**Product**
A three-axis electric motion platform: it heaves, pitches and rolls a seat module.

**Who needs it and why**
Operators of simulator halls and small motion cinemas. They run the platforms daily, repair them themselves and lose income while one stands still.

**Payload and motion**
- Payload 400 kg, its centre up to 500 mm above the deck
- Heave 180 mm, pitch ±18°, roll ±15°, each reached on its own
- At least 100 mm/s in heave and 15°/s in tilt
- 0.3 g, vertically or sideways

**Fit**
- The seat module's underframe is 2,000 x 900 mm and is clamped on at its edge. Its loaded centre of gravity lies 130 mm ahead of its middle.
- Floor space under the machine: 1,400 x 950 mm, on concrete that may be drilled
- Deck top no higher than 800 mm when parked
- Mass up to 170 kg, for upper floors
- The control box is a separate project. It stands up to 5 m away, and its cables must unplug at the platform.

**Supply and environment**
- Single phase, 220 V, 50 Hz, 2,000 W
- IP64: dust, spilt drinks and wet cleaning

**Duty and repair**
- 8,000 running hours before main drive parts wear out, at a mean 60 mm/s with the deck level
- One failed actuator exchanged within two hours, with hand tools and a hoist
- If the mains fails, the deck may sink, but at no more than 10 mm/s

**Volume and cost**
- 100 platforms a year
- Works cost up to €7,000 without the control box

---

**Three legs, and what keeps the deck from wandering**

Six legs would give three motions nobody asked for, at twice the number of drives. Three upright legs under a central sliding post would work too, but the post needs its own long guide. I use three legs and let their feet do the guiding. Each foot is a hinge whose pin is tangent to the circle of legs, so a leg can lean only towards or away from the centre. With a free joint on top, this leaves heave, pitch and roll.

The legs stand on a radius of 380 mm: 658 mm between the front pair, 570 mm from the pair to the rear leg. A 200 mm stroke gives asin(200/570) = 20.5° of pitch and asin(200/658) = 17.7° of roll. A radius above 431 mm would miss 18° of pitch. The triangle's centre lies 130 mm ahead of the deck's middle, under the payload.

**What one leg must push**

At rest the rear leg carries about 1.6 kN: a third of the payload, 1.3 kN, plus its share of the deck. At 0.3 g upwards that is 2.1 kN; towards the rear, 0.3 g adds 0.3 × 3.92 × 595/570 = 1.2 kN and makes it 2.8. Full pitch is worse. The payload's centre is 595 mm above the head pins and shifts 203 mm at 20°, so the rear leg takes (179 + 203)/536 × 3.92 = 2.8 kN, and about 3.2 kN with deck and upper leg. Adding 0.3 g there gives up to 4.3 kN for a moment.

A 750 W servo motor gives 2.39 N m. Through a 24:36 belt and a screw of 5 mm lead at 90% efficiency, that is 2.39 × 1.5 × 0.9 × 2π/0.005 = 4.05 kN, with a 12 kN peak. A 400 W motor, with 1.27 N m, would stop at 2.15 kN. The 750 W motor without reduction would reach 2.7 kN. At 125 mm/s the motor turns at 2,250 rpm, below its rated 3,000.

**Getting under 800 mm**

A motor in line below the screw would put the deck at 808 mm even without a coupling: 690 less 60 for the belt housing, plus 178 for the motor. So the motor stands beside the barrel and drives through a belt underneath. The parked deck is at 690 mm. The ball nut has no flange and sits inside the rod's foot, which saves more length.

**Sideways load goes down through the legs**

With no post, 0.3 g sideways on payload and deck puts two thirds on the rear head: 0.3 × 9.81 × 448 × 2/3 = 880 N. At full stroke the head is 690 mm above the foot pin, which makes 610 N m.

Bushes inside the 32 mm foot tongue would sit about 16 mm apart and take 38 kN each. I put them in the clevis ears instead, 49 mm apart, for 12.3 kN each, or 34 MPa on a 28 mm journal. The PTFE-lined bushes are rated at 140. The pin's head and a cap are the journals, and one M14 bolt clamps both against the tongue. Its 85 kN hold about 12.7 kN by friction, but with half the leg's load a journal takes 13.1: a stronger clamp or a closer fit in the eye must be worked out. All three are highly pressed, so eye, pin and cap are 42CrMo4.

In the cylinder, the lower guide strip and the rod's bush are only 73 mm apart at full stroke. The bush takes 4.7 kN, or 6.8 MPa; greased bronze bears over 20. The piston therefore has a skirt that reaches down round the bearings and carries the lower strip. The chromed C45 rod runs through the piston in one piece. It is weakest at the top of the nut's seat, with about 69 MPa, which the corner raises to 105; C45 bears about 250 in alternating bending.

**A head that tilts far enough**

A common spherical rod end tilts about 15°, too little for 18° of pitch. The head is a fork and cross shaft on 20 mm pins, free to ±35°, with a swivel in the rod. Two bronze keys stop the piston turning with the screw.

**Ends of travel and loss of mains**

A limit switch opens 1 mm past each end of the stroke, and a polyurethane buffer follows 4 mm later. The parked legs rest on the lower buffers.

Holding brakes on the motors would keep the deck up, but they do nothing if a belt breaks. I leave them out and require drives that short the motor windings when power goes. I estimate that a leg under 3.2 kN then sinks at 6 mm/s. Nobody may work under a raised deck until it stands on props.

Four props come loose with the machine, so the model leaves them out. Each is a 40 x 2 tube with a 100 mm square foot plate and a saddle for the deck's edge tube. They stand on the floor, 60 mm past the ends of the base, and go in from beside the deck. The fully raised edge tubes are 865 mm up and the saddles 860, so the deck is let down 5 mm onto them. The feet are packed until all four bear. If screw brakes lengthen the legs, the props grow by as much. With deck and payload the front ones then take 448 × 9.81 × 902/1,370/2 = 1.45 kN each, 5 MPa in the tube, and I estimate 80 MPa in the deck's edge tubes.

**Frames without tooling**

A 6 mm steel deck plate weighs 85 kg and would bring the machine to about 183 kg. The deck is welded from 30 x 3 tube, with a solid bar over the rear leg; the base is 40 x 2 tube. Three 12 mm plates form the triangle under the feet.

At 100 a year, sawn tube and laser-cut plate need no tools, and the weld jigs serve every machine. The legs are alike, which makes lots of 300. Housing, cover and caps are milled or turned from 6061, and the barrel is cut from a bought extrusion, then bored and honed. In each cap, the seats that must line up are cut in one chucking. Motors, screws, bearings, belts, seals and switches are bought.

The deck overhangs the base by 475 mm in front. About 140 kg on that edge would tip the empty machine, so four corner tabs take M12 anchors.

**Keeping water out and grease in**

There is a wiper at the rod, O-rings at the caps, a cord between belt housing and cover and a breather in the barrel. Grease nipples serve the barrel, rod bush, swivel and head pins. The ball nut is greased through a stoppered port that it faces only when parked.

**Leads that unplug**

Each leg has a motor lead, an encoder lead and one lead for its two switches. They hang slack beside the foot, those of the front pair run on in clips along the base, and all pass under the 20 mm high middle tie to six coded sockets. The sockets sit in a plated panel that is wired on the bench.

**Building and repairing it**

Base, triangle and deck are welded and painted first. Each cylinder is built on the bench: bearings into the rear cap, then screw, rod and piston into the barrel, where fingers can close the guide strips at its entry cone. Belt housing, front cap, motor and belt follow. The legs go on their feet, the deck is hoisted over them, and each head takes one pin.

To exchange a leg, the mechanic raises the deck, with the hoist if the drives cannot, and sets it on the props. If a jammed leg holds it lower, timber stacked crosswise under the edge tubes stands in for them. With one leg out, the other two no longer keep the deck from swinging sideways, and the props could topple. So the hoist stays slung to the deck, its sling taut, until the new leg is pinned. The mechanic then unplugs the motor, switches and screw brake, frees the lead clip and switch junction, and draws the head pin and foot pin.

**Check against the brief**

- Payload 400 kg: the legs meet it by calculation, with 3.2 kN at worst against 4.05 kN. The deck frame is estimated at 70 MPa under a spread load; to be tested.
- Travel: met, with 200 mm, ±20° and ±17.7° against 180 mm, ±18° and ±15°.
- Speed: met. Heave is 125 mm/s against 100; opposed legs give 250/658 rad/s = 22°/s in roll and 25°/s in pitch, against 15.
- 0.3 g: motors and guides meet it by calculation, at full pitch from the motor's short-time reserve; the clamped foot pins don't yet. Screw brakes lengthen the legs, so the feet must be recalculated with them. Heads, frames and welds are to be tested.
- Module: met. The deck is 2,000 x 900 mm with 30 mm edge tubes, and the triangle is centred under the load.
- Floor space: met by the machine, 1,250 x 850 mm of 1,400 x 950. Missed during repairs, when the feet of the props reach over 1,470 x 970 mm: they must be drawn in, or the buyer asked for the room.
- Parked height: 690 mm without screw brakes. These go under the screws and may lengthen the legs by 110 mm at most; to be checked.
- Mass: about 145 kg estimated, without screw brakes and without the loose props, which weigh about 10 kg. Of the 170 kg allowed, 15 are left for the brakes; to be weighed.
- Unplugging at the platform: met for motors, encoders and switches; the leads of the screw brakes and their sensors must unplug there too.
- Supply: lifting 450 kg at 0.3 g and 125 mm/s needs 450 × 9.81 × 1.3 × 0.125 = 0.72 kW at the deck, of 2 kW supplied. Losses to be added, peaks to be tested.
- IP64: to be tested.
- Life: the nut reaches (14.5/(1.6 × 1.2))³ = 430 million turns, about 10,000 h at 60 mm/s, against 8,000. The bearings are estimated alike; both to be tested, and the belts' life worked out.
- Actuator exchange in two hours: to be tested.
- Sinking speed: missed. 6 mm/s estimated at a leg, but about 12 mm/s at the deck's rear edge for a moment from full pitch; to be tested. The screw brakes asked for below will hold the deck instead.
- Cost: not costed; to be set against the €7,000 before release. Three legs instead of six, alike legs and frames without castings serve it; screw brakes and props add to it.

Weak spots:
- A broken belt or a pulled motor lead lets a leg drop, and the buffers are made for an overrun, not for a fall. Before release each ball screw must get a brake that closes when power or motor lead fails, and a sensor that closes it when the belt breaks, which the motor's encoder would not notice; torque and stopping distance are to be tested. Its hand release must be worked from beside the deck, and with the belt or motor lead gone only once hoist or props carry the deck. The model still lacks the screw brakes, their sensors, leads and hand releases.
- The short guide length and the foot bushes leave about 1.7 mm of free sway at a raised head, by the plays as drawn. Closer fits must be worked out.
- At full tilt with the highest load, a nearly unloaded swivel can knock through its 0.3 mm of end play. A disc spring must take this up.
- With the power off, about 47 × 320/680 = 22 kg on the bare deck's front edge can start to draw the rear leg out, friction aside. The drives must be on while people board at that end; as that is easily forgotten, the screw brakes must hold this pull too.

design.py (build123d, millimetres) builds the pieces and their assembly, and ends with product, the parts list, where each made piece names the folder of its shop programs. Its other words: bodies: what moves as one, the first standing still; joins: how the copies of a body hold; joints: a tree, each at 0 in the pose drawn; stops: copies that meet at the end of a range; loops: pins that close a linkage; couples: gears, screws, belts and cables; cables: drawn only; order: each copy with the way it comes from, and how far; show: about six seconds of the product at work; carries: the load of its use; yearly: how many are made in a year; spec: the ratings, loads, sizes and flows of such a product; drives: what moves each axis; tools: tool points with their payload; tolerances: datums, sizes and fits that matter, by piece. Part 1 of 3:

FILE: design.py
"""Three-axis electric motion platform: heave, pitch and roll on three fold-back servo cylinders."""
from math import asin, atan2, cos, degrees, hypot, pi, radians, sin, sqrt, tan

from build123d import *


# ---- Shop standards
EDGE = 0.5  # lead-in chamfers
PLAY = 0.04  # comes off a shaft that runs or slips in its bore
TIGHT = 0.05  # goes on a bush that is pressed in
BUSH_CLOSE = 0.04  # a bush's bore closes so much in its seat: it is drawn as fitted, and turned larger by this
PITCH = {3: 0.5, 4: 0.7, 5: 0.8, 6: 1, 8: 1.25, 10: 1.5, 14: 2}
TAP_DRILL = {3: 2.5, 4: 3.3, 5: 4.2, 6: 5, 8: 6.8, 10: 8.5, 14: 12}
CLEAR = {3: 3.4, 4: 4.5, 5: 5.5, 6: 6.6, 8: 9, 10: 11, 12: 14, 14: 15}
COUNTERBORE = {3: (6, 3.4), 6: (11, 6.5), 8: (14, 8.4)}  # for ISO 4762
CAP_HEAD = {3: 5.5, 5: 8.5, 6: 10, 8: 13, 10: 16}
SUNK_HEAD = {4: 8.96, 6: 13.44}  # ISO 10642
SUNK = 0.3  # a countersunk head lies so far under a face that another piece bears on
KEY_SIZE = {3: 2.5, 4: 3, 5: 4, 6: 5, 8: 6, 10: 8}
DOWEL_D, DOWEL_L = 6, 16
DOWEL_ROOM = 6.2  # a drilled hole, where a dowel only guides a piece that screws then clamp
CLIP_GROOVE_D, CLIP_GROOVE_W, CLIP_T = 19, 1.3, 1.2  # DIN 471, size 20

# ---- Base
BASE_W, BASE_L, BASE_TUBE = 850, 1250, 40
BASE_WALL, TUBE_R = 2, 4
RUNNER_X, TIE_Y = 160, 105
PAD_T, PAD_L = 10, 185
FRONT_PAD_Y, REAR_PAD_Y = -412.5, 122.5
REAR_PAD_W = 2 * RUNNER_X + BASE_TUBE
MIDDLE_TIE_H = 20  # the leads pass under it with their plugs on
RUNNER_CLIP_YS = (-200, -50)
PANEL_W, PANEL_H, PANEL_T, PANEL_TOP = 276, 46, 4, 49.5  # wired on the bench, then screwed to the rear pad's edge
PANEL_Y = REAR_PAD_Y + PAD_L / 2 + PANEL_T
PANEL_SCREWS, PANEL_TAP = [(x, BASE_TUBE + PAD_T / 2) for x in (-120, 0, 120)], 10
SOCKET_D, SOCKET_Z, SOCKET_BACK = 20, 20, 30
SOCKET_XS = [(-100, -60), (60, 100), (-20, 20)]  # motor and signal socket of each leg
SOCKET_CODES = [(60, 90), (120, 150), (210, 270)]  # the angle of its second key, so that no plug fits another socket
EARTH_X = 123
ANCHOR, TAB_SIDE, TAB_T, TAB_CLIP, TAB_TIP = 12, 40, 6, 5, 14  # four tabs for M12 expansion anchors, in the corners behind the front end and the rear ties

# ---- Triangle and feet
LEG_RADIUS, TRIANGLE_Y = 380, -230
LEG_ANGLES = (210, -30, 90)  # left, right, rear
PLATE_T, PLATE_W, PLATE_OUT, PLATE_TIP = 12, 120, 275, 446
FRONT_BOLTS = [(-330, 244), (330, 244)]
SIDE_BOLTS = [(-297, 245), (272, 257)]
SPRING_WASHER_T = 2.5  # DIN 7980, M10
FOOT_D, DISC_D, DISC_T, FOOT_T = 75, 77, 12, 13
FOOT_PILOT, FOOT_PILOT_H, FOOT_BOLTS, FOOT_DOWEL_X = 20, 4, (28, 51), 28
PLATE_Z = BASE_TUBE + PAD_T
DISC_Z = PLATE_Z + PLATE_T
FOOT_Z = DISC_Z + DISC_T
FOOT_PIN_Z = 110

# ---- Pin joints
PIN_D, PIN_L, EYE_W = 20, 52, 24
BUSH_D, BUSH_L, BUSH_FLANGE_D, BUSH_FLANGE_T = 24, 11.5, 30, 1.5
SIDE_PLAY = 0.1
EAR_GAP = EYE_W + 2 * (BUSH_FLANGE_T + SIDE_PLAY)
CLIP_ROOM_D, CLIP_ROOM_H = 30, 3.5
CLIP_Z = PIN_L / 2 - CLIP_ROOM_H
GREASE_TAP, GREASE_DRILL, GREASE_CROSS = 8, PIN_L / 2 + 2, 3

# ---- Foot hinge; it holds the deck sideways, so its bushes stand far apart, and a bolt clamps the pin's head and its cap to the two faces of the eye
# 0.3 g sideways on the payload at full stroke is 610 N m here: 12.3 kN on each journal. The bolt's 85 kN hold 12.7 kN by friction, and the faces stay shut to 0.9 g.
EAR_T, EAR_R, TONGUE_W, TONGUE_R = 13, 21, 32, 2
JOURNAL_D, JOURNAL_L, FOOT_EYE_D, FOOT_PLAY = 28, 16, 22, 0.03  # head and cap are the journals; the shank slips through the eye by hand
PIN_CAP_BORE_L, PIN_CAP_GAP = 8, 0.5  # the shank centres the cap and ends short of its floor
PIN_BOLT, PIN_BOLT_L, PIN_BOLT_AF, PIN_BOLT_H, PIN_TAP = 14, 30, 21, 8.8, 25  # ISO 4017, class 10.9, 200 N m
PIN_SOCKET_AF, PIN_SOCKET_H, PIN_SOCKET_PILOT, PIN_SOCKET_DRILL = 10, 8, 10.2, 10  # an ISO 2936 key holds the pin against its bolt
FOOT_BUSH_D, FOOT_BUSH_FLANGE_D, FOOT_BUSH_FLANGE_T = 32, 40, 2  # PTFE-lined; the flanges lie between ears and eye
FOOT_SWING = 10  # the tongue's top meets the clevis here, so that a leg without its deck stays up
CLEVIS_GAP = TONGUE_W + 2 * (SIDE_PLAY + FOOT_BUSH_FLANGE_T)
CLEVIS_W = CLEVIS_GAP + 2 * EAR_T
CLEVIS_SIDE, CLEVIS_T, CLEVIS_BOLTS = 75, 10, 56.5  # hole pattern of ISO 15552, size 63
CLEVIS_PILOT, CLEVIS_PILOT_H = 32, 3

# ---- Belt housing; on a leg +x points away from the triangle's centre
COVER_Z, COVER_T, HOUSING_H = 150, 10, 50
HOUSING_Z = COVER_Z + COVER_T
CAP_Z = HOUSING_Z + HOUSING_H
HOUSING_L, HOUSING_W, HOUSING_X, HOUSING_R = 200, 116, -42, 2
HOUSING_WALL, HOUSING_ROOF, CAVITY_R = 14, 12, 10
CAVITY_H = HOUSING_H - HOUSING_ROOF
COVER_INSET, COVER_TAP = 5.5, 14
COVER_SCREWS = [(HOUSING_X + i * (HOUSING_L / 2 - COVER_INSET), j * (HOUSING_W / 2 - COVER_INSET)) for i in (-1, 0, 1) for j in (-1, 1)]
COVER_DOWELS = [(HOUSING_X + i * (HOUSING_L / 2 - COVER_INSET), 0) for i in (1, -1)]  # each under a knock-out hole
LOCATING_DOWEL, CLOCKING_DOWEL = COVER_DOWELS  # beside the screw, and at the motor's end
DOWEL_SLOT_W, DOWEL_SLOT_TRAVEL = DOWEL_D + PLAY, 1  # the cover takes the clocking dowel in a slot that points at the locating one
CORD_D, CORD_INSET, CORD_GROOVE_W, CORD_GROOVE_H = 1.8, 11.5, 2.5, 1.35
LABEL_W, LABEL_H, LABEL_T, LABEL_Z = 84, 39, 0.5, 180
LEAD_CLIP_Z, LEAD_CLIP_Y, LEAD_CLIP_BORE, LEAD_CLIP_T, LEAD_CLIP_TAP = 170, 17, 17, 1, 9
JUNCTION_Z, JUNCTION_W, JUNCTION_H, JUNCTION_T, JUNCTION_SEAT = 194, 22, 22, 12, 9  # the limit switches plug into it
JUNCTION_SCREW_UP, JUNCTION_SCREW_Y = 7, -6  # beside the knock-out hole
SWITCH_PLUG_D, SWITCH_PLUG_L, SWITCH_SPIGOT = 9, 26, (6, 5)
HOUSING_END = HOUSING_X - HOUSING_L / 2

# ---- Belt drive, HTD 325-5M-20
BELT_PITCH, BELT_TEETH, BELT_W, BELT_BACK, PITCH_LINE = 5, 65, 20, 1.7, 0.57
MOTOR_TEETH, SCREW_TEETH, MOTOR_X = 24, 36, -87
PULLEY_Z, PULLEY_W = 162, 22
MOTOR_PITCH_R, SCREW_PITCH_R = (teeth * BELT_PITCH / (2 * pi) for teeth in (MOTOR_TEETH, SCREW_TEETH))
SLOT_TRAVEL, SLOT_SHIFT, HUB_ROOM = 3, 0.5, 46  # the motor slides 2 in and 1 out; wherever it stands, its flange laps every slot by 1.9 or more
NUT_BAR_W, NUT_BAR_T = 14, 6
WASHER_D, WASHER_T = 26, 5

# ---- Servo motor, 80 flange: pilot 70, four holes on a circle of 90, shaft 19
MOTOR_SIDE, MOTOR_L, MOTOR_FLANGE_T, MOTOR_PILOT, MOTOR_PILOT_H = 80, 178, 10, 70, 3
MOTOR_BOLTS = 90 / sqrt(2)
SHAFT_D, SHAFT_L, SHAFT_COLLAR_D, SHAFT_COLLAR_L = 19, 40, 25, 5
MOTOR_STACK, ENCODER_Z = 128, 142
PLUG_Y, PLUG_Z, PLUG_L, PLUG_OUT, PLUG_DROP, PLUG_SPIGOT_L = 17, 163, 32, 26, 18, 8
POWER_PLUG, ENCODER_PLUG = (18, 12), (14, 9)  # body and spigot; neither fits the other's place
PILOT_ROOM_H = MOTOR_PILOT_H + 0.5

# ---- Cylinder
STROKE = 200
OVERRUN, TRIP = 5, 1  # from each end of the stroke to its buffer, and to where its limit switch opens
STROKE_FROM, STROKE_TO, TRAVEL = OVERRUN, OVERRUN + STROKE, STROKE + 2 * OVERRUN  # from the lower buffer, on which the leg is parked as drawn
BARREL_SIDE, BARREL_R, BARREL_L, BORE, TIE_BOLTS = 75, 6, 235, 63, 60
REAR_CAP_H, FRONT_CAP_H, BOSS_D, BOSS_H = 40, 13, 60, 5
BARREL_Z = CAP_Z + REAR_CAP_H
FRONT_CAP_Z = BARREL_Z + BARREL_L
SLOT_Y, SLOT_MOUTH, SLOT_LIP, SLOT_W, SLOT_DEPTH = 18, 5.3, 1.5, 6.5, 4.8  # the usual T-slots for drop-in cylinder switches
FLUTE_Y, FLUTE_W, FLUTE_DEPTH = 28, 2, 0.8
KEYWAY_W, KEYWAY_TO = 10, 33.2  # two, on the sides that bear no side load
SPIGOT_D, SPIGOT_L, ORING_ROOM, TIE_TAP = 70, 52, 1.2, 18  # O-rings 67 x 1.5
ORING_BORE, ORING_CORD = 67, 1.5
ENTRY_D, ENTRY_ANGLE, SPIGOT_EDGE = 67.2, 20, 0.3  # a cone that closes the guide strips; the keyways run out in it, and it leaves a land for the O-ring
NIPPLE_Z, BREATHER_Z = 363, 430  # the nipple greases the bore, the strips and the keys as they pass
BEARING_BORE, BEARING_D, BEARING_W, BEARING_Z = 15, 35, 11, 189  # a matched pair of 7202 B, back to back
SEAL_BORE, SEAL_D, SEAL_W, NOSE_D = 22, 28, 4, 74
RETAINER_Z = BEARING_Z + 2 * BEARING_W
RETAINER_NIP = 0.7  # the retainer ends so far above the cap's floor, so that it clamps even the narrowest matched rings of ISO 492
CAP_FLOOR = REAR_CAP_H - SPIGOT_L - ORING_ROOM
RETAINER_FOOT = CAP_Z + CAP_FLOOR + RETAINER_NIP - RETAINER_Z
RETAINER_D, RETAINER_BORE, RETAINER_T, RETAINER_PCD, RETAINER_TAP = 53, 29, 3, 44, 9  # a cup over the bearings, inside the piston's skirt
BUFFER_D, BUFFER_BORE, FRONT_BUFFER_D, FRONT_BUFFER_BORE, BUFFER_T = 49, 42, 60, 50, 5  # polyurethane of 95 Shore A; the lower ring has room to bulge inside the piston's skirt
SQUEEZE = BUFFER_T - RETAINER_T  # what a buffer can give
BEAD, BEAD_H, BEAD_GROOVE, BEAD_GROOVE_W = 0.8, 0.8, 1, 0.9  # a bead in its bore holds each buffer on its boss
SLEEVE_L = BEARING_Z - PULLEY_Z - PULLEY_W
SCREW_D, LEAD, TIP_D, TIP_L, LOCK_THREAD_L = 20, 5, 12, 4, 8  # ball screw 2005
NUT_D, NUT_L, NUT_EDGE, NUT_KEYWAY = 34, 40, 1, (5.2, 16, 1.5)  # a nut without a flange, so that it lies inside the rod
RING_THREAD, RING_PITCH, RING_CORE, RING_T, RING_BORE, RING_HOLE_PCD = 46, 1, 45, 7, 22, 36  # M46 x 1, it clamps nut, rod and piston together
RING_RELIEF_D, RING_RELIEF_Z, RING_RELIEF_W, RING_GAP = 46.4, 6.4, 1.6, 0.5  # the ring bears on the nut, and stays clear of the rod's end
PISTON_Z = RETAINER_Z + BUFFER_T
PISTON_D, PISTON_H = 62, 49
SKIRT_L, SKIRT_BORE = 16, 54  # it reaches down round the bearings, so that the lower strip is 73 from the rod's bush at full stroke
STRIP_W, STRIP_ROOT, STRIP_ZS = 15, 59.9, (-14.6, 25)  # PTFE guide strips
MAGNET_D, MAGNET_BORE, MAGNET_T, MAGNET_Z = 61, 55, 4, 42
GROOVE_PLAY = 0.2
KEY_L, KEY_Z, KEY_FLOOR, KEY_R, KEY_PLAY = 22, 12.8, 27, 2.5, 0.2
# Parked, a nipple in the piston faces a plugged port in the rear cap; from it a closed way leads through the rod's wall into the nut
NUT_PORT_Z, NIPPLE_ROOM_D, NIPPLE_ROOM_H, GREASE_WAY = 17, 13, 3.5, 3
PORT_Z, PORT_D, PORT_PLUG_L, PORT_PLUG_HEAD = PISTON_Z + NUT_PORT_Z, 8, 5.5, (12, 1.5)
SPANNER_HOLE = 4.2  # for the pins of hook and face spanners
# The rod runs in one piece through the piston, which is only its guide. 0.3 g sideways on the payload at full stroke gives 60 MPa in it, and 105 in the corner of the nut's seat.
PISTON_TOP, ROD_Z = PISTON_Z + PISTON_H, PISTON_Z + RING_T + RING_GAP
ROD_D, ROD_BORE, ROD_L = 40, 28, 306
COLLAR_D, COLLAR_H, COLLAR_RELIEF_D, COLLAR_RELIEF_W = 44.5, 3, 39.5, 2  # the piston stops on it
NUT_SEAT_L, NUT_SEAT_R = NUT_L - RING_GAP, 0.8
ROD_VENT, ROD_VENT_Z = 3, PISTON_TOP + 3  # the rod's bore breathes into the barrel, on the sides that bear no side load
ROD_PLAY = 0.06  # at bush, piston, strips and front cap; chrome and anodising take half of it
ROD_THREAD, ROD_PITCH, ROD_CORE, RELIEF_D = 32, 1.5, 30.5, 29.6  # M32 x 1.5
ROD_HEAD_THREAD, RUN_OUT = 21, 5
GRUB_DOWN = 4.5
STOP_Z = PISTON_TOP + TRAVEL + SQUEEZE
STOP_D, STOP_H, STOP_ROOM, STOP_VENT, STOP_VENT_PCD = 27.6, 9, 18.4, 1.5, 23
STOP_WASHER_D, STOP_WASHER_T = 18, 1.6  # ISO 7093, it seats on the screw's tip
GUIDE_D, GUIDE_L, WIPER_D, WIPER_H, ROD_ROOM = 45, 20, 50, 5, 41
GUIDE_LIMITS = (0.043, 0.068)  # s7 in a seat of H7: the fit alone keeps the rod's bush up in the cap
GUIDE_Z = PISTON_TOP + TRAVEL + SQUEEZE
GUIDE_GROOVE_Z, GUIDE_GROOVE_W, GUIDE_GROOVE_H = FRONT_CAP_Z + FRONT_CAP_H / 2 - GUIDE_Z, 3, 0.5  # fed by a nipple in the front cap
FRONT_BUFFER_Z = PISTON_TOP + TRAVEL + BUFFER_T
SWITCH_W, SWITCH_L, SWITCH_REACH = 5, 20, 3  # it opens when the magnet comes within its reach; on the flanks, where a driver passes the motor

# ---- Head joint
PLUG_FLANGE_T, PLUG_NECK_L, PLUG_HOLE_L = 6, 7, 4  # the set screws bear on the neck, clear of the thread
FORK_Z = ROD_Z + ROD_L + PLUG_FLANGE_T + BUSH_FLANGE_T
SWIVEL_PLAY = 0.3  # end play over the plug and the flanges of its bushes
STEM_L = EYE_W + 2 * BUSH_FLANGE_T + SWIVEL_PLAY
STEM_TAP, STEM_GREASE_Z, FORK_GREASE_DRILL = 18, -7, 30
CROSS_Z = 595
FORK_W, FORK_FLOOR, FORK_ROOT_R = 40, 12, 6.5
CROSS_BALL_D, SEAT_X, SEAT_T, SEAT_R, SEAT_H = 50, 45, 18, 22, 43
SEAT_SCREW_Y, SEAT_TAP = 14, 13
TRUNNION_DRILL, TRUNNION_OUTLET = 14, 11  # grease ways, from each end
SEAT_DOWEL_L = 24  # it stands out of the joint plate and finds the deck's pad
JOINT_PLATE_L, JOINT_PLATE_W, JOINT_PLATE_T, JOINT_BOLTS = 156, 72, 10, (138, 54)
DECK_PAD_L, DECK_PAD_W, DECK_PAD_T = 166, 110, 12
REAR_DECK_PAD_W, REAR_DECK_PAD_Y = 150, 30  # it reaches under the cross tube
DECK_EARTH = [(45, 52)]
JOINT_PLATE_Z = CROSS_Z + SEAT_H
DECK_PAD_Z = JOINT_PLATE_Z + JOINT_PLATE_T

# ---- Deck
DECK_W, DECK_L, DECK_TUBE, DECK_Y = 900, 2000, 30, -100
DECK_WALL = 3  # the bar over the rear leg is solid
DECK_Z = DECK_PAD_Z + DECK_PAD_T
BAY_Y, GRID_Y = 340, 680  # cross tubes, from the deck's middle
RUN_X = (DECK_W - DECK_TUBE) / 6
BAY_HALF_W, BAY_HALF_L = DECK_W / 2 - DECK_TUBE, BAY_Y - DECK_TUBE / 2
BRACE_ANGLE = degrees(atan2(BAY_HALF_L, BAY_HALF_W) - asin(DECK_TUBE / 2 / hypot(BAY_HALF_W, BAY_HALF_L)))
BRACE_FROM, BRACE_TO = (x / cos(radians(BRACE_ANGLE)) for x in (DECK_TUBE / 2, BAY_HALF_W))

# ---- Cut lengths on the tube's axis
BASE_RAIL_L, BASE_END_L, RUNNER_L = BASE_L - BASE_TUBE, BASE_W - BASE_TUBE, BASE_L - 2 * BASE_TUBE
TIE_L, MIDDLE_TIE_L = BASE_W / 2 - RUNNER_X - 1.5 * BASE_TUBE, 2 * RUNNER_X - BASE_TUBE
DECK_RAIL_L, DECK_END_L, CROSS_TUBE_L = DECK_L - DECK_TUBE, DECK_W - DECK_TUBE, 2 * BAY_HALF_W
INNER_RUN_L, OUTER_RUN_L, DECK_BAR_L = GRID_Y - BAY_Y - DECK_TUBE, DECK_L / 2 - GRID_Y - 1.5 * DECK_TUBE, 2 * BAY_HALF_L

# ---- Turned pieces: the first height, then each diameter with the height at which it ends
DISC_OUT, DISC_IN = [0, (DISC_D, DISC_T)], [0, (FOOT_PILOT, DISC_T)]
SLEEVE_OUT, SLEEVE_IN = [0, (SEAL_BORE, SLEEVE_L)], [0, (BEARING_BORE, SLEEVE_L)]
RETAINER_OUT = [RETAINER_FOOT, (RETAINER_D, 0), (BUFFER_BORE, RETAINER_T)]
RETAINER_IN = [RETAINER_FOOT, (BEARING_D, 0), (RETAINER_BORE, RETAINER_T)]
GUIDE_OUT, GUIDE_IN = [0, (GUIDE_D + TIGHT, GUIDE_L)], [0, (ROD_D, GUIDE_L)]
STOP_OUT, STOP_IN = [0, (STOP_D, STOP_H)], [0, (TIP_D, TIP_L), (STOP_ROOM, STOP_H)]
RING_OUT, RING_IN = [0, (RING_THREAD, RING_T)], [0, (RING_BORE, RING_T)]
HINGE_BUSH, SEAT_BUSH = ((PIN_D, BUSH_D, BUSH_FLANGE_D, length) for length in (BUSH_L, SEAT_T))  # bore, seat, flange and length
FOOT_PIN_OUT = [-TONGUE_W / 2 - JOURNAL_L, (JOURNAL_D - PLAY, -TONGUE_W / 2), (FOOT_EYE_D - FOOT_PLAY, TONGUE_W / 2 + PIN_CAP_BORE_L - PIN_CAP_GAP)]
PIN_CAP_OUT, PIN_CAP_IN = [0, (JOURNAL_D - PLAY, JOURNAL_L)], [0, (FOOT_EYE_D, PIN_CAP_BORE_L), (CLEAR[PIN_BOLT], JOURNAL_L)]
WASHER_OUT = [0, (WASHER_D, WASHER_T)]
ROD_PLUG_OUT = [PLUG_FLANGE_T - EYE_W, (ROD_THREAD, 0), (ROD_D - ROD_PLAY, PLUG_FLANGE_T)]
ROD_PLUG_IN = [PLUG_FLANGE_T - EYE_W, (BUSH_D, PLUG_FLANGE_T)]
PISTON_OUT = [-SKIRT_L, (PISTON_D, PISTON_H)]
PISTON_IN = [-SKIRT_L, (SKIRT_BORE, 0), (RING_THREAD, RING_RELIEF_Z + RING_RELIEF_W), (RING_CORE, ROD_Z - PISTON_Z + COLLAR_H), (ROD_D, PISTON_H)]
ROD_OUT = [0, (COLLAR_D, COLLAR_H), (ROD_D - ROD_PLAY, ROD_L)]
ROD_IN = [0, (NUT_D, NUT_SEAT_L), (ROD_BORE, ROD_L - ROD_HEAD_THREAD - RUN_OUT), (ROD_CORE, ROD_L - ROD_HEAD_THREAD), (ROD_THREAD, ROD_L)]
REAR_NOSE = [BEARING_Z - SEAL_W - CAP_Z, (NOSE_D - PLAY, 0)]
REAR_CAP_IN = [REAR_NOSE[0], (SEAL_D, BEARING_Z - CAP_Z), (BEARING_D, CAP_FLOOR), (SPIGOT_D, REAR_CAP_H)]
FRONT_NOSE = [GUIDE_Z - FRONT_CAP_Z, (FRONT_BUFFER_BORE, FRONT_BUFFER_Z - FRONT_CAP_Z), (BORE - ROD_PLAY, 0)]
FRONT_BOSS = [FRONT_CAP_H, (BOSS_D, FRONT_CAP_H + BOSS_H)]
FRONT_CAP_IN = [FRONT_NOSE[0], (GUIDE_D, GUIDE_Z + GUIDE_L - FRONT_CAP_Z), (ROD_ROOM, FRONT_CAP_H + BOSS_H - WIPER_H), (WIPER_D, FRONT_CAP_H + BOSS_H)]
BARREL_SPIGOT = [-SPIGOT_L, (SPIGOT_D - PLAY, 0)]
FOOT_OUT = [-FOOT_PILOT_H, (FOOT_PILOT - PLAY, 0), (FOOT_D, FOOT_T)]
STEM_OUT = [-STEM_L, (PIN_D - PLAY, 0)]

UP = (Align.CENTER, Align.CENTER, Align.MIN)
DOWN = (Align.CENTER, Align.CENTER, Align.MAX)
FLIP = Rot(180, 0, 0)


# ---- Patterns, sections and holes
def corners(width, depth=None, x=0):
    return [(x + i * width / 2, j * (depth or width) / 2) for i, j in ((1, 1), (-1, 1), (-1, -1), (1, -1))]


def circle_of(diameter, count, start=0):
    return [(diameter / 2 * cos(radians(start + k * 360 / count)), diameter / 2 * sin(radians(start + k * 360 / count))) for k in range(count)]


def bush_steps(bore, seat, flange, length):
    return [-BUSH_FLANGE_T, (flange, 0), (seat + TIGHT, length)], [-BUSH_FLANGE_T, (bore, length)]


def buffer_steps(outside, boss):
    return [0, (outside, BUFFER_T)], [0, (boss - BEAD, BEAD_H), (boss + PLAY, BUFFER_T)]


def stepped(steps, side, edge=EDGE, ends=(True, True)):
    """The (radius, height) line of an outside (side 1) or a bore (side -1), its standing corners chamfered."""
    z, points = steps[0], []
    radii = [d / 2 for d, _ in steps[1:]]
    for k, (d, top) in enumerate(steps[1:]):
        r = d / 2
        low = edge * ends[0] if k == 0 else edge * (side * (r - radii[k - 1]) > 2 * edge)
        high = edge * ends[1] if k == len(radii) - 1 else edge * (side * (r - radii[k + 1]) > 2 * edge)
        points += [(r - side * low, z), (r, z + low)] if low else [(r, z)]
        points += [(r, top - high), (r - side * high, top)] if high else [(r, top)]
        z = top
    return points


def half_section(points):
    with BuildSketch(Plane.XZ) as section:
        Polygon(*points, align=None)
    return section.sketch


def turned(outside, inside=None, edge=EDGE, ends=(True, True)):
    """The half section of a turned piece."""
    out = stepped(outside, 1, edge, ends)
    return half_section(out + (stepped(inside, -1, edge)[::-1] if inside else [(0, out[-1][1]), (0, out[0][1])]))


def bored(inside, edge=EDGE):
    """The half section of a stepped bore."""
    line = stepped(inside, -1, edge)
    return half_section(line + [(0, line[-1][1]), (0, line[0][1])])


def groove(root, z, width, outside):
    return half_section([(root / 2, z), (outside / 2 + 1, z), (outside / 2 + 1, z + width), (root / 2, z + width)])


def top_at(z):
    return Plane.XY.offset(z)


def under(z):
    return Plane(origin=(0, 0, z), x_dir=(1, 0, 0), z_dir=(0, 0, -1))


def facing(origin, way):
    return Plane(origin=origin, z_dir=way)


def mouths(points, z, way=1):
    """The mouths of upright holes in a face that looks up (1) or down (-1)."""
    return [facing((x, y, z), (0, 0, way)) for x, y in points]


def drill(places, d, depth, lead=0):
    with Locations(*places):
        Cylinder(d / 2, depth, align=DOWN, mode=Mode.SUBTRACT)
        if lead:
            Cone(d / 2, d / 2 + lead, lead, align=DOWN, mode=Mode.SUBTRACT)


def drilled_for(size, depth):
    """How deep the tap drill goes for a blind thread."""
    return depth + 3 * PITCH[size]


def tap(places, size, depth, blind=True):
    drill(places, size, depth)
    if blind:
        drill(places, TAP_DRILL[size], drilled_for(size, depth))


def counterbore(places, size, depth):
    drill(places, CLEAR[size], depth)
    drill(places, *COUNTERBORE[size])


def countersink(places, size, depth, sunk=SUNK):
    drill(places, CLEAR[size], depth, lead=(SUNK_HEAD[size] - CLEAR[size]) / 2 + sunk)


def arch(radius, reach, plane):
    """An ear: round about the plane's origin, straight for reach along its y."""
    with BuildSketch(plane) as ear:
        Circle(radius)
        with Locations((0, reach / 2)):
            Rectangle(2 * radius, abs(reach))
    return ear.sketch


def pin_plane(z):
    return Plane(origin=(0, 0, z), x_dir=(1, 0, 0), z_dir=(0, -1, 0))


def pin_mouths(z, width):
    return [facing((0, side * width / 2, z), (0, side, 0)) for side in (1, -1)]


def radial_mouths(diameter, z, angles):
    """The mouths of holes round a shaft, as (point, the way that the face looks)."""
    return [((x, y, z), (x, y, 0)) for angle in angles for x, y in circle_of(diameter, 1, angle)]


# ---- Tubes
def tube_section(size, wall, height=None):
    height = height or size
    with BuildSketch(Plane.YZ) as section:
        RectangleRounded(size, height, TUBE_R)
        RectangleRounded(size - 2 * wall, height - 2 * wall, TUBE_R - wall, mode=Mode.SUBTRACT)
    return section.sketch


def tube(size, wall, length, mitres=(0, 0)):
    with BuildPart() as piece:
        extrude(tube_section(size, wall), amount=length / 2 + size, both=True)
        for way, mitre in zip((-1, 1), mitres):
            split(bisect_by=facing((way * length / 2, 0, 0), (way, -way * tan(radians(mitre)), 0)), keep=Keep.BOTTOM)
    return piece.part


def make_base_rail():
    return tube(BASE_TUBE, BASE_WALL, BASE_RAIL_L, (-45, 45))


def make_base_end():
    return tube(BASE_TUBE, BASE_WALL, BASE_END_L, (-45, 45))


RUNNER_HOLES = [((y, BASE_TUBE / 2, 0), (0, 1, 0)) for y in RUNNER_CLIP_YS]


def make_runner():
    with BuildPart() as piece:
        extrude(tube_section(BASE_TUBE, BASE_WALL), amount=RUNNER_L / 2, both=True)
        tap([facing(*hole) for hole in RUNNER_HOLES], 4, BASE_WALL, blind=False)
    return piece.part


def make_base_tie():
    return tube(BASE_TUBE, BASE_WALL, TIE_L)


def make_middle_tie():
    with BuildPart() as piece:
        extrude(tube_section(BASE_TUBE, BASE_WALL, MIDDLE_TIE_H), amount=MIDDLE_TIE_L / 2, both=True)
    return piece.part


def make_deck_rail():
    return tube(DECK_TUBE, DECK_WALL, DECK_RAIL_L, (-45, 45))


def make_deck_end():
    return tube(DECK_TUBE, DECK_WALL, DECK_END_L, (-45, 45))


def make_deck_cross_tube():
    return tube(DECK_TUBE, DECK_WALL, CROSS_TUBE_L)


def make_inner_run():
    return tube(DECK_TUBE, DECK_WALL, INNER_RUN_L)


def make_outer_run():
    return tube(DECK_TUBE, DECK_WALL, OUTER_RUN_L)


def make_deck_bar():
    with BuildPart() as piece:
        with BuildSketch(Plane.YZ):
            RectangleRounded(DECK_TUBE, DECK_TUBE, TUBE_R)
        extrude(amount=DECK_BAR_L / 2, both=True)
    return piece.part


def make_deck_brace():
    """Its origin is the deck's middle, where the four points meet."""
    c, s = cos(radians(BRACE_ANGLE)), sin(radians(BRACE_ANGLE))
    with BuildPart() as piece:
        extrude(tube_section(DECK_TUBE, DECK_WALL), amount=BRACE_TO + DECK_TUBE)
        split(bisect_by=facing((BRACE_FROM, 0, 0), (c, -s, 0)))
        split(bisect_by=facing((BRACE_TO, 0, 0), (-c, s, 0)))
        split(bisect_by=facing((0, 0, 0), (s, c, 0)))
    return piece.part


# ---- Plates of the base
LEGS = [Pos(0, TRIANGLE_Y) * Rot(0, 0, angle) * Pos(LEG_RADIUS, 0) for angle in LEG_ANGLES]
HEADS = [Pos(leg.position) for leg in LEGS]
FRONT_PLATE = Pos(0, TRIANGLE_Y, PLATE_Z) * Rot(0, 0, 180)
SIDE_PLATES = [Pos(0, TRIANGLE_Y, DISC_Z) * Rot(0, 0, 60) * Rot(0, 180, 0), Pos(0, TRIANGLE_Y, PLATE_Z) * Rot(0, 0, -60)]
BOLT_SPOTS = [tuple((place * Pos(x, y)).position)[:2] for place, bolts in ((FRONT_PLATE, FRONT_BOLTS), *((p, SIDE_BOLTS) for p in SIDE_PLATES)) for x, y in bolts]
FRONT_PAD_HOLES = [(x, y - FRONT_PAD_Y) for x, y in BOLT_SPOTS if y < TRIANGLE_Y]
REAR_PAD_HOLES = [(x, y - REAR_PAD_Y) for x, y in BOLT_SPOTS if y > TRIANGLE_Y]


def plate_outline():
    """One side of the triangle, about the triangle's centre."""
    c, s, inner = cos(radians(30)), sin(radians(30)), PLATE_OUT - PLATE_W
    half = [(inner * c / s, inner), (PLATE_TIP * c, PLATE_TIP * s), ((PLATE_TIP - PLATE_OUT * s) / c, PLATE_OUT)]
    return half + [(-x, y) for x, y in half[::-1]]


def triangle_plate(bolts):
    with BuildPart() as piece:
        with BuildSketch():
            Polygon(*plate_outline(), align=None)
        extrude(amount=PLATE_T)
        drill(mouths(bolts, PLATE_T), CLEAR[10], PLATE_T)
    return piece.part


def make_front_plate():
    return triangle_plate(FRONT_BOLTS)


def make_side_plate():
    return triangle_plate(SIDE_BOLTS)


def pad(length, width, thickness, holes, size, y=0):
    with BuildPart() as piece:
        with BuildSketch():
            with Locations((0, y)):
                RectangleRounded(length, width, 2)
        extrude(amount=thickness)
        tap(mouths(holes, thickness), size, thickness, blind=False)
    return piece.part


def make_front_pad():
    return pad(BASE_W, PAD_L, PAD_T, FRONT_PAD_HOLES, 10)


PANEL_MOUTHS = [((x, PAD_L / 2, z - BASE_TUBE), (0, 1, 0)) for x, z in PANEL_SCREWS]


def make_rear_pad():
    with BuildPart() as piece:
        add(pad(REAR_PAD_W, PAD_L, PAD_T, REAR_PAD_HOLES, 10))
        tap([facing(*mouth) for mouth in PANEL_MOUTHS], 4, PANEL_TAP)
    return piece.part


TAB_OUTLINE = [(TAB_CLIP, 0), (TAB_SIDE, 0), (TAB_SIDE, TAB_SIDE - TAB_TIP), (TAB_SIDE - TAB_TIP, TAB_SIDE), (0, TAB_SIDE), (0, TAB_CLIP)]
TAB_HOLE = (TAB_SIDE / 2, TAB_SIDE / 2)


def make_anchor_tab():
    """It lies on the floor in a corner of the frame, welded to both tubes."""
    with BuildPart() as piece:
        with BuildSketch():
            Polygon(*TAB_OUTLINE, align=None)
        extrude(amount=TAB_T)
        drill(mouths([TAB_HOLE], TAB_T), CLEAR[ANCHOR], TAB_T)
    return piece.part


def make_deck_pad():
    with BuildPart() as piece:
        add(pad(DECK_PAD_L, DECK_PAD_W, DECK_PAD_T, corners(*JOINT_BOLTS), 8))
        drill(mouths(SEAT_DOWELS, DECK_PAD_T), DOWEL_ROOM, DECK_PAD_T)
    return piece.part


def make_rear_deck_pad():
    with BuildPart() as piece:
        add(pad(JOINT_PLATE_L, REAR_DECK_PAD_W, DECK_PAD_T, corners(*JOINT_BOLTS), 8, REAR_DECK_PAD_Y))
        drill(mouths(SEAT_DOWELS, DECK_PAD_T), DOWEL_ROOM, DECK_PAD_T)
        tap(mouths(DECK_EARTH, DECK_PAD_T), 5, DECK_PAD_T, blind=False)
    return piece.part


PANEL_SOCKETS = [(x, SOCKET_Z) for pair in SOCKET_XS for x in pair]


def make_socket_panel():
    with BuildPart() as piece:
        with BuildSketch():
            with Locations((0, PANEL_TOP)):
                Rectangle(PANEL_W, PANEL_H, align=(Align.CENTER, Align.MAX))
        extrude(amount=PANEL_T)
        drill(mouths(PANEL_SOCKETS, PANEL_T), SOCKET_D + 0.3, PANEL_T)
        drill(mouths(PANEL_SCREWS, PANEL_T), CLEAR[4], PANEL_T)
        tap(mouths([(EARTH_X, SOCKET_Z)], PANEL_T), 5, PANEL_T, blind=False)
    return piece.part


# ---- Foot
def make_foot_disc():
    with BuildPart() as piece:
        revolve(turned(DISC_OUT, DISC_IN), Axis.Z)
        tap(mouths(corners(*FOOT_BOLTS), DISC_T), 8, DISC_T, blind=False)
        drill(mouths([(FOOT_DOWEL_X, 0)], DISC_T), DOWEL_D, DISC_T)
    return piece.part


TONGUE_TOP = FOOT_PIN_Z - FOOT_Z + (COVER_Z - CLEVIS_T - FOOT_PIN_Z - EAR_R * sin(radians(FOOT_SWING))) / cos(radians(FOOT_SWING))


def make_foot_eye():
    with BuildPart() as piece:
        revolve(turned(FOOT_OUT, ends=(True, False)), Axis.Z)
        with BuildSketch(top_at(FOOT_T)):
            RectangleRounded(2 * EAR_R, TONGUE_W, TONGUE_R)
        extrude(amount=TONGUE_TOP - FOOT_T)
        fillet(piece.faces().filter_by(Plane.XY).filter_by_position(Axis.Z, FOOT_T, FOOT_T)[0].inner_wires()[0].edges(), TONGUE_R)
        drill(pin_mouths(FOOT_PIN_Z - FOOT_Z, TONGUE_W), FOOT_EYE_D, TONGUE_W / 2, EDGE)
        counterbore(mouths(corners(*FOOT_BOLTS), FOOT_T), 8, FOOT_T)
        drill(mouths([(FOOT_DOWEL_X, 0)], FOOT_T), DOWEL_ROOM, FOOT_T)
    return piece.part


def make_clevis():
    drop = COVER_Z - FOOT_PIN_Z
    with BuildPart() as piece:
        with BuildSketch():
            RectangleRounded(CLEVIS_SIDE, CLEVIS_SIDE, BARREL_R)
        extrude(amount=-CLEVIS_T)
        revolve(turned([0, (CLEVIS_PILOT - PLAY, CLEVIS_PILOT_H)], ends=(False, True)), Axis.Z)
        extrude(arch(EAR_R, drop - CLEVIS_T, pin_plane(-drop)), amount=CLEVIS_W / 2, both=True)
        with Locations((0, 0, -CLEVIS_T)):
            Box(CLEVIS_SIDE, CLEVIS_GAP, drop + EAR_R, align=DOWN, mode=Mode.SUBTRACT)
        drill(pin_mouths(-drop, CLEVIS_W) + pin_mouths(-drop, -CLEVIS_GAP), FOOT_BUSH_D, EAR_T, EDGE)
        drill(mouths(corners(CLEVIS_BOLTS), 0), CLEAR[8], CLEVIS_T)
    return piece.part


def make_foot_pin():
    with BuildPart() as piece:
        revolve(turned(FOOT_PIN_OUT, edge=0.3), Axis.Z)
        tap([top_at(FOOT_PIN_OUT[-1][1])], PIN_BOLT, PIN_TAP)
        extrude(hex_socket(PIN_SOCKET_AF, FOOT_PIN_OUT[0]), amount=PIN_SOCKET_H, mode=Mode.SUBTRACT)
        drill([under(FOOT_PIN_OUT[0])], PIN_SOCKET_PILOT, PIN_SOCKET_DRILL)
    return piece.part


def make_pin_cap():
    return ring(PIN_CAP_OUT, PIN_CAP_IN, 0.3)


def make_hinge_pin():
    """With a grease way from one end to a cross hole."""
    with BuildPart() as piece:
        revolve(turned([-PIN_L / 2, (PIN_D - PLAY, PIN_L / 2)]), Axis.Z)
        for z in (CLIP_Z, -CLIP_Z - CLIP_GROOVE_W):
            revolve(groove(CLIP_GROOVE_D, z, CLIP_GROOVE_W, PIN_D), Axis.Z, mode=Mode.SUBTRACT)
        tap([top_at(PIN_L / 2)], 6, GREASE_TAP)
        drill([top_at(PIN_L / 2)], TAP_DRILL[6], GREASE_DRILL)
        drill([facing((PIN_D / 2, 0, 0), (1, 0, 0))], GREASE_CROSS, PIN_D)
    return piece.part


def make_hinge_bush():
    return ring(*bush_steps(*HINGE_BUSH), 0.3)


def make_seat_bush():
    return ring(*bush_steps(*SEAT_BUSH), 0.3)


# ---- Belt housing
def housing_outline(inset=0, radius=HOUSING_R, z=0):
    with BuildSketch(top_at(z)) as outline:
        with Locations((HOUSING_X, 0)):
            RectangleRounded(HOUSING_L - 2 * inset, HOUSING_W - 2 * inset, radius)
    return outline.sketch


CORD_R = CAVITY_R + HOUSING_WALL - CORD_INSET
SLOT_X = MOTOR_X + SLOT_SHIFT
END_MOUTHS = [((HOUSING_END, y, z - HOUSING_Z), (-1, 0, 0)) for y, z in ((LEAD_CLIP_Y, LEAD_CLIP_Z), (JUNCTION_SCREW_Y, JUNCTION_Z + JUNCTION_SCREW_UP))]


def make_belt_housing():
    with BuildPart() as piece:
        extrude(housing_outline(), amount=HOUSING_H)
        extrude(housing_outline(HOUSING_WALL, CAVITY_R), amount=CAVITY_H, mode=Mode.SUBTRACT)
        half = CORD_GROOVE_W / 2
        extrude(housing_outline(CORD_INSET - half, CORD_R + half) - housing_outline(CORD_INSET + half, CORD_R - half), amount=CORD_GROOVE_H, mode=Mode.SUBTRACT)
        drill([top_at(HOUSING_H)], NOSE_D, HOUSING_ROOF, EDGE)
        drill(mouths(corners(TIE_BOLTS), HOUSING_H), CLEAR[6], HOUSING_ROOF)
        with BuildSketch(top_at(HOUSING_H)):
            with Locations((SLOT_X, 0)):
                SlotCenterToCenter(SLOT_TRAVEL, HUB_ROOM)
            with Locations(*corners(MOTOR_BOLTS, x=SLOT_X)):
                SlotCenterToCenter(SLOT_TRAVEL, CLEAR[6])
        extrude(amount=-HOUSING_ROOF, mode=Mode.SUBTRACT)
        with BuildSketch(top_at(HOUSING_H)):
            with Locations((SLOT_X, 0)):
                SlotCenterToCenter(SLOT_TRAVEL, MOTOR_PILOT + 0.2)
        extrude(amount=-PILOT_ROOM_H, mode=Mode.SUBTRACT)
        tap(mouths(COVER_SCREWS, 0, -1), 5, COVER_TAP)
        drill(mouths(COVER_SCREWS + COVER_DOWELS, HOUSING_H), TAP_DRILL[5], HOUSING_H)
        drill(mouths(COVER_DOWELS, 0, -1), DOWEL_D, DOWEL_L / 2 + 2)
        tap([facing(*mouth) for mouth in END_MOUTHS], 4, LEAD_CLIP_TAP)
    return piece.part


def make_belt_cover():
    with BuildPart() as piece:
        extrude(housing_outline(), amount=COVER_T)
        drill([under(0)], CLEVIS_PILOT, COVER_T, EDGE)
        drill(mouths(COVER_SCREWS, COVER_T), CLEAR[5], COVER_T)
        drill(mouths([LOCATING_DOWEL], COVER_T), DOWEL_D, COVER_T)
        with BuildSketch():
            with Locations(CLOCKING_DOWEL):
                SlotCenterToCenter(DOWEL_SLOT_TRAVEL, DOWEL_SLOT_W)
        extrude(amount=COVER_T, mode=Mode.SUBTRACT)
        tap(mouths(corners(CLEVIS_BOLTS), COVER_T), 8, COVER_T, blind=False)
    return piece.part


def make_rating_plate():
    with BuildPart() as piece:
        with BuildSketch():
            RectangleRounded(LABEL_W, LABEL_H, 2)
        extrude(amount=LABEL_T)
    return piece.part


NUT_BAR_HOLES = [(-MOTOR_BOLTS / 2, 0), (MOTOR_BOLTS / 2, 0)]


def make_nut_bar():
    with BuildPart() as piece:
        with BuildSketch():
            SlotCenterToCenter(MOTOR_BOLTS, NUT_BAR_W)
        extrude(amount=NUT_BAR_T)
        tap(mouths(NUT_BAR_HOLES, NUT_BAR_T), 6, NUT_BAR_T, blind=False)
    return piece.part


def make_end_washer():
    with BuildPart() as piece:
        revolve(turned(WASHER_OUT), Axis.Z)
        countersink([top_at(WASHER_T)], 6, WASHER_T, sunk=0)
    return piece.part


# ---- Cylinder
def cap_outline():
    with BuildSketch() as outline:
        RectangleRounded(BARREL_SIDE, BARREL_SIDE, BARREL_R)
    return outline.sketch


RETAINER_SCREWS = circle_of(RETAINER_PCD, 6)
CAP_GREASE_PORT = (0, -BARREL_SIDE / 2, PORT_Z - CAP_Z), (0, -1, 0)


def make_rear_cap():
    with BuildPart() as piece:
        extrude(cap_outline(), amount=REAR_CAP_H)
        revolve(turned(REAR_NOSE, ends=(True, False)), Axis.Z)
        revolve(bored(REAR_CAP_IN), Axis.Z, mode=Mode.SUBTRACT)
        drill(mouths(corners(TIE_BOLTS), REAR_CAP_H), CLEAR[6], REAR_CAP_H)
        countersink(mouths(RETAINER_SCREWS, REAR_NOSE[0], -1), 4, CAP_FLOOR - REAR_NOSE[0])
        drill([facing(*CAP_GREASE_PORT)], PORT_D, BARREL_SIDE / 2)
    return piece.part


def make_retainer():
    with BuildPart() as piece:
        revolve(turned(RETAINER_OUT, RETAINER_IN, 0.3), Axis.Z)
        revolve(groove(BUFFER_BORE - BEAD_GROOVE, 0, BEAD_GROOVE_W, BUFFER_BORE), Axis.Z, mode=Mode.SUBTRACT)
        tap(mouths(RETAINER_SCREWS, RETAINER_FOOT, -1), 4, RETAINER_TAP)
    return piece.part


def ring(outside, inside, edge=EDGE):
    with BuildPart() as piece:
        revolve(turned(outside, inside, edge), Axis.Z)
    return piece.part


def make_seal_sleeve():
    return ring(SLEEVE_OUT, SLEEVE_IN, 0.3)


def make_buffer_ring():
    return ring(*buffer_steps(BUFFER_D, BUFFER_BORE), 0.3)

def make_front_buffer():
    return ring(*buffer_steps(FRONT_BUFFER_D, FRONT_BUFFER_BORE), 0.3)


GUIDE_GROOVE_FROM = GUIDE_GROOVE_Z - GUIDE_GROOVE_W / 2
GUIDE_MOUTHS = radial_mouths(GUIDE_D, GUIDE_GROOVE_Z, (0, 180))


def make_rod_bush():
    """Grease runs round its outer groove and through two holes to the inner one."""
    with BuildPart() as piece:
        revolve(turned(GUIDE_OUT, GUIDE_IN), Axis.Z)
        revolve(groove(GUIDE_D - 2 * GUIDE_GROOVE_H, GUIDE_GROOVE_FROM, GUIDE_GROOVE_W, GUIDE_D), Axis.Z, mode=Mode.SUBTRACT)
        drill([under(GUIDE_GROOVE_FROM)], ROD_D + 2 * GUIDE_GROOVE_H, GUIDE_GROOVE_W)
        drill([facing(*mouth) for mouth in GUIDE_MOUTHS], GUIDE_GROOVE_W - 1, GUIDE_D / 2)
    return piece.part


def barrel_outline():
    """The extrusion's outside as (x, y, corner radius), each side with two T-slots and two flutes."""
    h, side = BARREL_SIDE / 2, []
    flute = [(h, -FLUTE_W / 2), (h - FLUTE_DEPTH, 0), (h, FLUTE_W / 2)]
    slot = [(h, -SLOT_MOUTH / 2), (h - SLOT_LIP, -SLOT_MOUTH / 2), (h - SLOT_LIP, -SLOT_W / 2), (h - SLOT_DEPTH, -SLOT_W / 2)]
    slot += [(x, -y) for x, y in slot[::-1]]
    for shape, at in ((flute, -FLUTE_Y), (slot, -SLOT_Y), (slot, SLOT_Y), (flute, FLUTE_Y)):
        side += [(x, y + at, 0) for x, y in shape]
    side.append((h, h, BARREL_R))
    return [(x * c - y * s, x * s + y * c, r) for c, s in ((1, 0), (0, 1), (-1, 0), (0, -1)) for x, y, r in side]


BARREL_PORTS = [((0, -BARREL_SIDE / 2, NIPPLE_Z - BARREL_Z), (0, -1, 0)), ((-BARREL_SIDE / 2, 0, BREATHER_Z - BARREL_Z), (-1, 0, 0))]
SPIGOT_PORT = (0, -SPIGOT_D / 2, PORT_Z - BARREL_Z), (0, -1, 0)


def barrel_bore(diameter):
    """The (radius, height) line from the entry cone to the room for the front cap's O-ring."""
    r, mouth, floor = diameter / 2, ENTRY_D / 2, BARREL_L - ORING_ROOM
    lead = BORE / 2 + EDGE
    return [(mouth, -SPIGOT_L), (r, (mouth - r) / tan(radians(ENTRY_ANGLE)) - SPIGOT_L), (r, floor - lead + r), (lead, floor), (SPIGOT_D / 2, floor), (SPIGOT_D / 2, BARREL_L)]


def make_barrel():
    with BuildPart() as piece:
        with BuildSketch() as profile:
            Polygon(*[(x, y) for x, y, _ in barrel_outline()], align=None)
            fillet(profile.vertices().filter_by(lambda v: abs(v.X) + abs(v.Y) > BARREL_SIDE - 1), BARREL_R)
            with Locations(*corners(TIE_BOLTS)):
                Circle(TAP_DRILL[6] / 2, mode=Mode.SUBTRACT)
        extrude(amount=BARREL_L)
        revolve(turned(BARREL_SPIGOT, edge=SPIGOT_EDGE, ends=(True, False)), Axis.Z)
        revolve(half_section(barrel_bore(BORE) + [(0, BARREL_L), (0, -SPIGOT_L)]), Axis.Z, mode=Mode.SUBTRACT)
        with BuildSketch(top_at(-SPIGOT_L)):
            Rectangle(2 * KEYWAY_TO, KEYWAY_W)
        extrude(amount=BARREL_L + SPIGOT_L, mode=Mode.SUBTRACT)
        drill([facing(*SPIGOT_PORT)], PORT_D, SPIGOT_D / 2)
        tap(mouths(corners(TIE_BOLTS), BARREL_L) + mouths(corners(TIE_BOLTS), 0, -1), 6, TIE_TAP, blind=False)
        tap([facing(*port) for port in BARREL_PORTS], 6, 8, blind=False)
    return piece.part


CAP_PORT = (-BARREL_SIDE / 2, 0, FRONT_CAP_H / 2), (-1, 0, 0)


def make_front_cap():
    with BuildPart() as piece:
        extrude(cap_outline(), amount=FRONT_CAP_H)
        revolve(turned(FRONT_NOSE, ends=(True, False)), Axis.Z)
        revolve(turned(FRONT_BOSS, ends=(False, True)), Axis.Z)
        revolve(bored(FRONT_CAP_IN, 0.3), Axis.Z, mode=Mode.SUBTRACT)
        revolve(groove(FRONT_BUFFER_BORE - BEAD_GROOVE, FRONT_NOSE[1][1] - BEAD_GROOVE_W, BEAD_GROOVE_W, FRONT_BUFFER_BORE), Axis.Z, mode=Mode.SUBTRACT)
        tap([facing(*CAP_PORT)], 6, GREASE_TAP)
        drill([facing(*CAP_PORT)], TAP_DRILL[6], BARREL_SIDE / 2)
        counterbore(mouths(corners(TIE_BOLTS), FRONT_CAP_H), 6, FRONT_CAP_H)
    return piece.part


KEY_W, KEY_H = KEYWAY_W - KEY_PLAY, KEYWAY_TO - KEY_FLOOR - KEY_PLAY
KEY_POCKET = KEY_W + KEY_PLAY / 2, KEY_L + KEY_PLAY / 2
NUT_SCREW_MOUTH, NIPPLE_ROOM_MOUTH = radial_mouths(PISTON_D, NUT_PORT_Z, (90, -90))
NUT_NIPPLE_MOUTH = (0, NIPPLE_ROOM_H - PISTON_D / 2, NUT_PORT_Z), (0, -1, 0)


def key_planes(radius):
    return [Plane(origin=(side * radius, 0, KEY_Z), x_dir=(0, side, 0), z_dir=(side, 0, 0)) for side in (1, -1)]


def make_piston():
    with BuildPart() as piece:
        revolve(turned(PISTON_OUT, PISTON_IN), Axis.Z)
        for root, z, width in (*[(STRIP_ROOT, z, STRIP_W) for z in STRIP_ZS], (MAGNET_BORE, MAGNET_Z, MAGNET_T)):
            revolve(groove(root, z, width + GROOVE_PLAY, PISTON_D), Axis.Z, mode=Mode.SUBTRACT)
        drill([under(RING_RELIEF_Z)], RING_RELIEF_D, RING_RELIEF_W)
        with BuildSketch(*key_planes(KEY_FLOOR)):
            RectangleRounded(*KEY_POCKET, KEY_R)
        extrude(amount=KEY_H, mode=Mode.SUBTRACT)
        tap(key_planes(KEY_FLOOR), 3, KEY_FLOOR, blind=False)
        tap([facing(*NUT_SCREW_MOUTH)], 5, PISTON_D / 2, blind=False)
        drill([facing(*NIPPLE_ROOM_MOUTH)], NIPPLE_ROOM_D, NIPPLE_ROOM_H)
        tap([facing(*NUT_NIPPLE_MOUTH)], 6, PISTON_D / 2, blind=False)
    return piece.part


RING_HOLES = circle_of(RING_HOLE_PCD, 2)


def make_nut_ring():
    with BuildPart() as piece:
        revolve(turned(RING_OUT, RING_IN), Axis.Z)
        drill(mouths(RING_HOLES, RING_T), SPANNER_HOLE, RING_T)
    return piece.part


def make_guide_key():
    with BuildPart() as piece:
        with BuildSketch():
            RectangleRounded(KEY_W, KEY_L, KEY_R)
        extrude(amount=KEY_H)
        counterbore([top_at(KEY_H)], 3, KEY_H)
    return piece.part


GRUB_MOUTHS, ROD_SPANNER_MOUTHS = (radial_mouths(ROD_D, ROD_L - GRUB_DOWN, angles) for angles in ((0, 180), (90, 270)))
ROD_KEY_MOUTH, ROD_GREASE_MOUTH = radial_mouths(ROD_D, PORT_Z - ROD_Z, (90, -90))
ROD_VENT_MOUTHS = radial_mouths(ROD_D, ROD_VENT_Z - ROD_Z, (0, 180))


def make_rod():
    """Its foot holds the ball nut. At its head two holes take set screws, and two the hook spanner (DIN 1810 B, 40 to 42) that holds it against the plug."""
    with BuildPart() as piece:
        revolve(turned(ROD_OUT, ROD_IN), Axis.Z)
        fillet(piece.edges().filter_by(GeomType.CIRCLE).filter_by_position(Axis.Z, NUT_SEAT_L, NUT_SEAT_L).sort_by(SortBy.RADIUS)[-1], NUT_SEAT_R)
        revolve(groove(COLLAR_RELIEF_D, COLLAR_H, COLLAR_RELIEF_W, ROD_D), Axis.Z, mode=Mode.SUBTRACT)
        drill([facing(*ROD_KEY_MOUTH)], NUT_KEYWAY[0], ROD_D / 2)
        drill([facing(*ROD_GREASE_MOUTH)], GREASE_WAY, ROD_D / 2)
        drill([facing(*mouth) for mouth in ROD_VENT_MOUTHS], ROD_VENT, ROD_D / 2)
        tap([facing(*mouth) for mouth in GRUB_MOUTHS], 4, 6, blind=False)
        drill([facing(*mouth) for mouth in ROD_SPANNER_MOUTHS], SPANNER_HOLE, 6)
    return piece.part


def make_tip_stop():
    with BuildPart() as piece:
        revolve(turned(STOP_OUT, STOP_IN), Axis.Z)
        drill(mouths(circle_of(STOP_VENT_PCD, 3), STOP_H), STOP_VENT, STOP_H)
    return piece.part


# ---- Head joint
PLUG_SPANNER_MOUTHS = radial_mouths(ROD_D, PLUG_FLANGE_T / 2, (45, 225))


def make_rod_plug():
    """A second hook spanner takes its flange, under the fork."""
    with BuildPart() as piece:
        revolve(turned(ROD_PLUG_OUT, ROD_PLUG_IN), Axis.Z)
        revolve(groove(RELIEF_D, -PLUG_NECK_L, PLUG_NECK_L, ROD_THREAD), Axis.Z, mode=Mode.SUBTRACT)
        drill([facing(*mouth) for mouth in PLUG_SPANNER_MOUTHS], SPANNER_HOLE, PLUG_HOLE_L)
    return piece.part


FORK_PORT = (0, PIN_L / 2, FORK_FLOOR / 2), (0, 1, 0)  # grease goes in here, down the stem and out into the swivel's bushes
STEM_OUTLET = (0, PIN_D / 2, STEM_GREASE_Z), (0, 1, 0)


def make_fork():
    height = CROSS_Z - FORK_Z
    with BuildPart() as piece:
        extrude(arch(FORK_W / 2, -height, pin_plane(height)), amount=PIN_L / 2, both=True)
        with BuildSketch(Plane.YZ):
            with Locations((0, FORK_FLOOR)):
                RectangleRounded(EAR_GAP, 2 * height, FORK_ROOT_R, align=(Align.CENTER, Align.MIN))
        extrude(amount=FORK_W, both=True, mode=Mode.SUBTRACT)
        revolve(turned(STEM_OUT, ends=(True, False)), Axis.Z)
        drill(pin_mouths(height, PIN_L), CLIP_ROOM_D, CLIP_ROOM_H)
        drill(pin_mouths(height, 2 * CLIP_Z), PIN_D, CLIP_Z, EDGE)
        tap([under(-STEM_L)], 6, STEM_TAP)
        drill([under(-STEM_L)], TAP_DRILL[6], STEM_L + FORK_FLOOR / 2)
        tap([facing(*FORK_PORT)], 6, GREASE_TAP)
        drill([facing(*FORK_PORT)], TAP_DRILL[6], FORK_GREASE_DRILL)
        drill([facing(*STEM_OUTLET)], GREASE_CROSS, PIN_D)
    return piece.part


CROSS_SHOULDER, CROSS_END = SEAT_X - BUSH_FLANGE_T - SIDE_PLAY, SEAT_X + SEAT_T
TRUNNION_PORTS = [((0, 0, end * CROSS_END), (0, 0, end)) for end in (1, -1)]
TRUNNION_OUTLETS = [((0, PIN_D / 2, end * (CROSS_END - TRUNNION_OUTLET)), (0, 1, 0)) for end in (1, -1)]


def cross_waist():
    """Where the cone from the shoulder meets the ball, as (radius, height)."""
    r, z, ball = BUSH_FLANGE_D / 2, CROSS_SHOULDER, CROSS_BALL_D / 2
    lean = asin(ball / hypot(r, z)) - atan2(r, z)
    return ball * cos(lean), ball * sin(lean)


def make_cross_shaft():
    r, z = cross_waist()
    journal = (PIN_D - PLAY) / 2
    half = [(r, z), (BUSH_FLANGE_D / 2, CROSS_SHOULDER), (journal, CROSS_SHOULDER), (journal, CROSS_END - EDGE), (journal - EDGE, CROSS_END), (0, CROSS_END)]
    with BuildPart() as piece:
        with BuildSketch(Plane.XZ):
            with BuildLine():
                Polyline(*half, *[(x, -y) for x, y in half[::-1]])
                ThreePointArc((r, -z), (CROSS_BALL_D / 2, 0), (r, z))
            make_face()
        revolve(axis=Axis.Z)
        Box(2 * CROSS_BALL_D, EYE_W, 3 * CROSS_END, mode=Mode.INTERSECT)
        drill(pin_mouths(0, EYE_W), BUSH_D, EYE_W / 2, EDGE)
        tap([facing(*port) for port in TRUNNION_PORTS], 6, GREASE_TAP)
        drill([facing(*port) for port in TRUNNION_PORTS], TAP_DRILL[6], TRUNNION_DRILL)
        drill([facing(*outlet) for outlet in TRUNNION_OUTLETS], GREASE_CROSS, PIN_D)
    return piece.part


def seat_mouth(x):
    return (x, SEAT_H, SEAT_T / 2), (0, 1, 0)
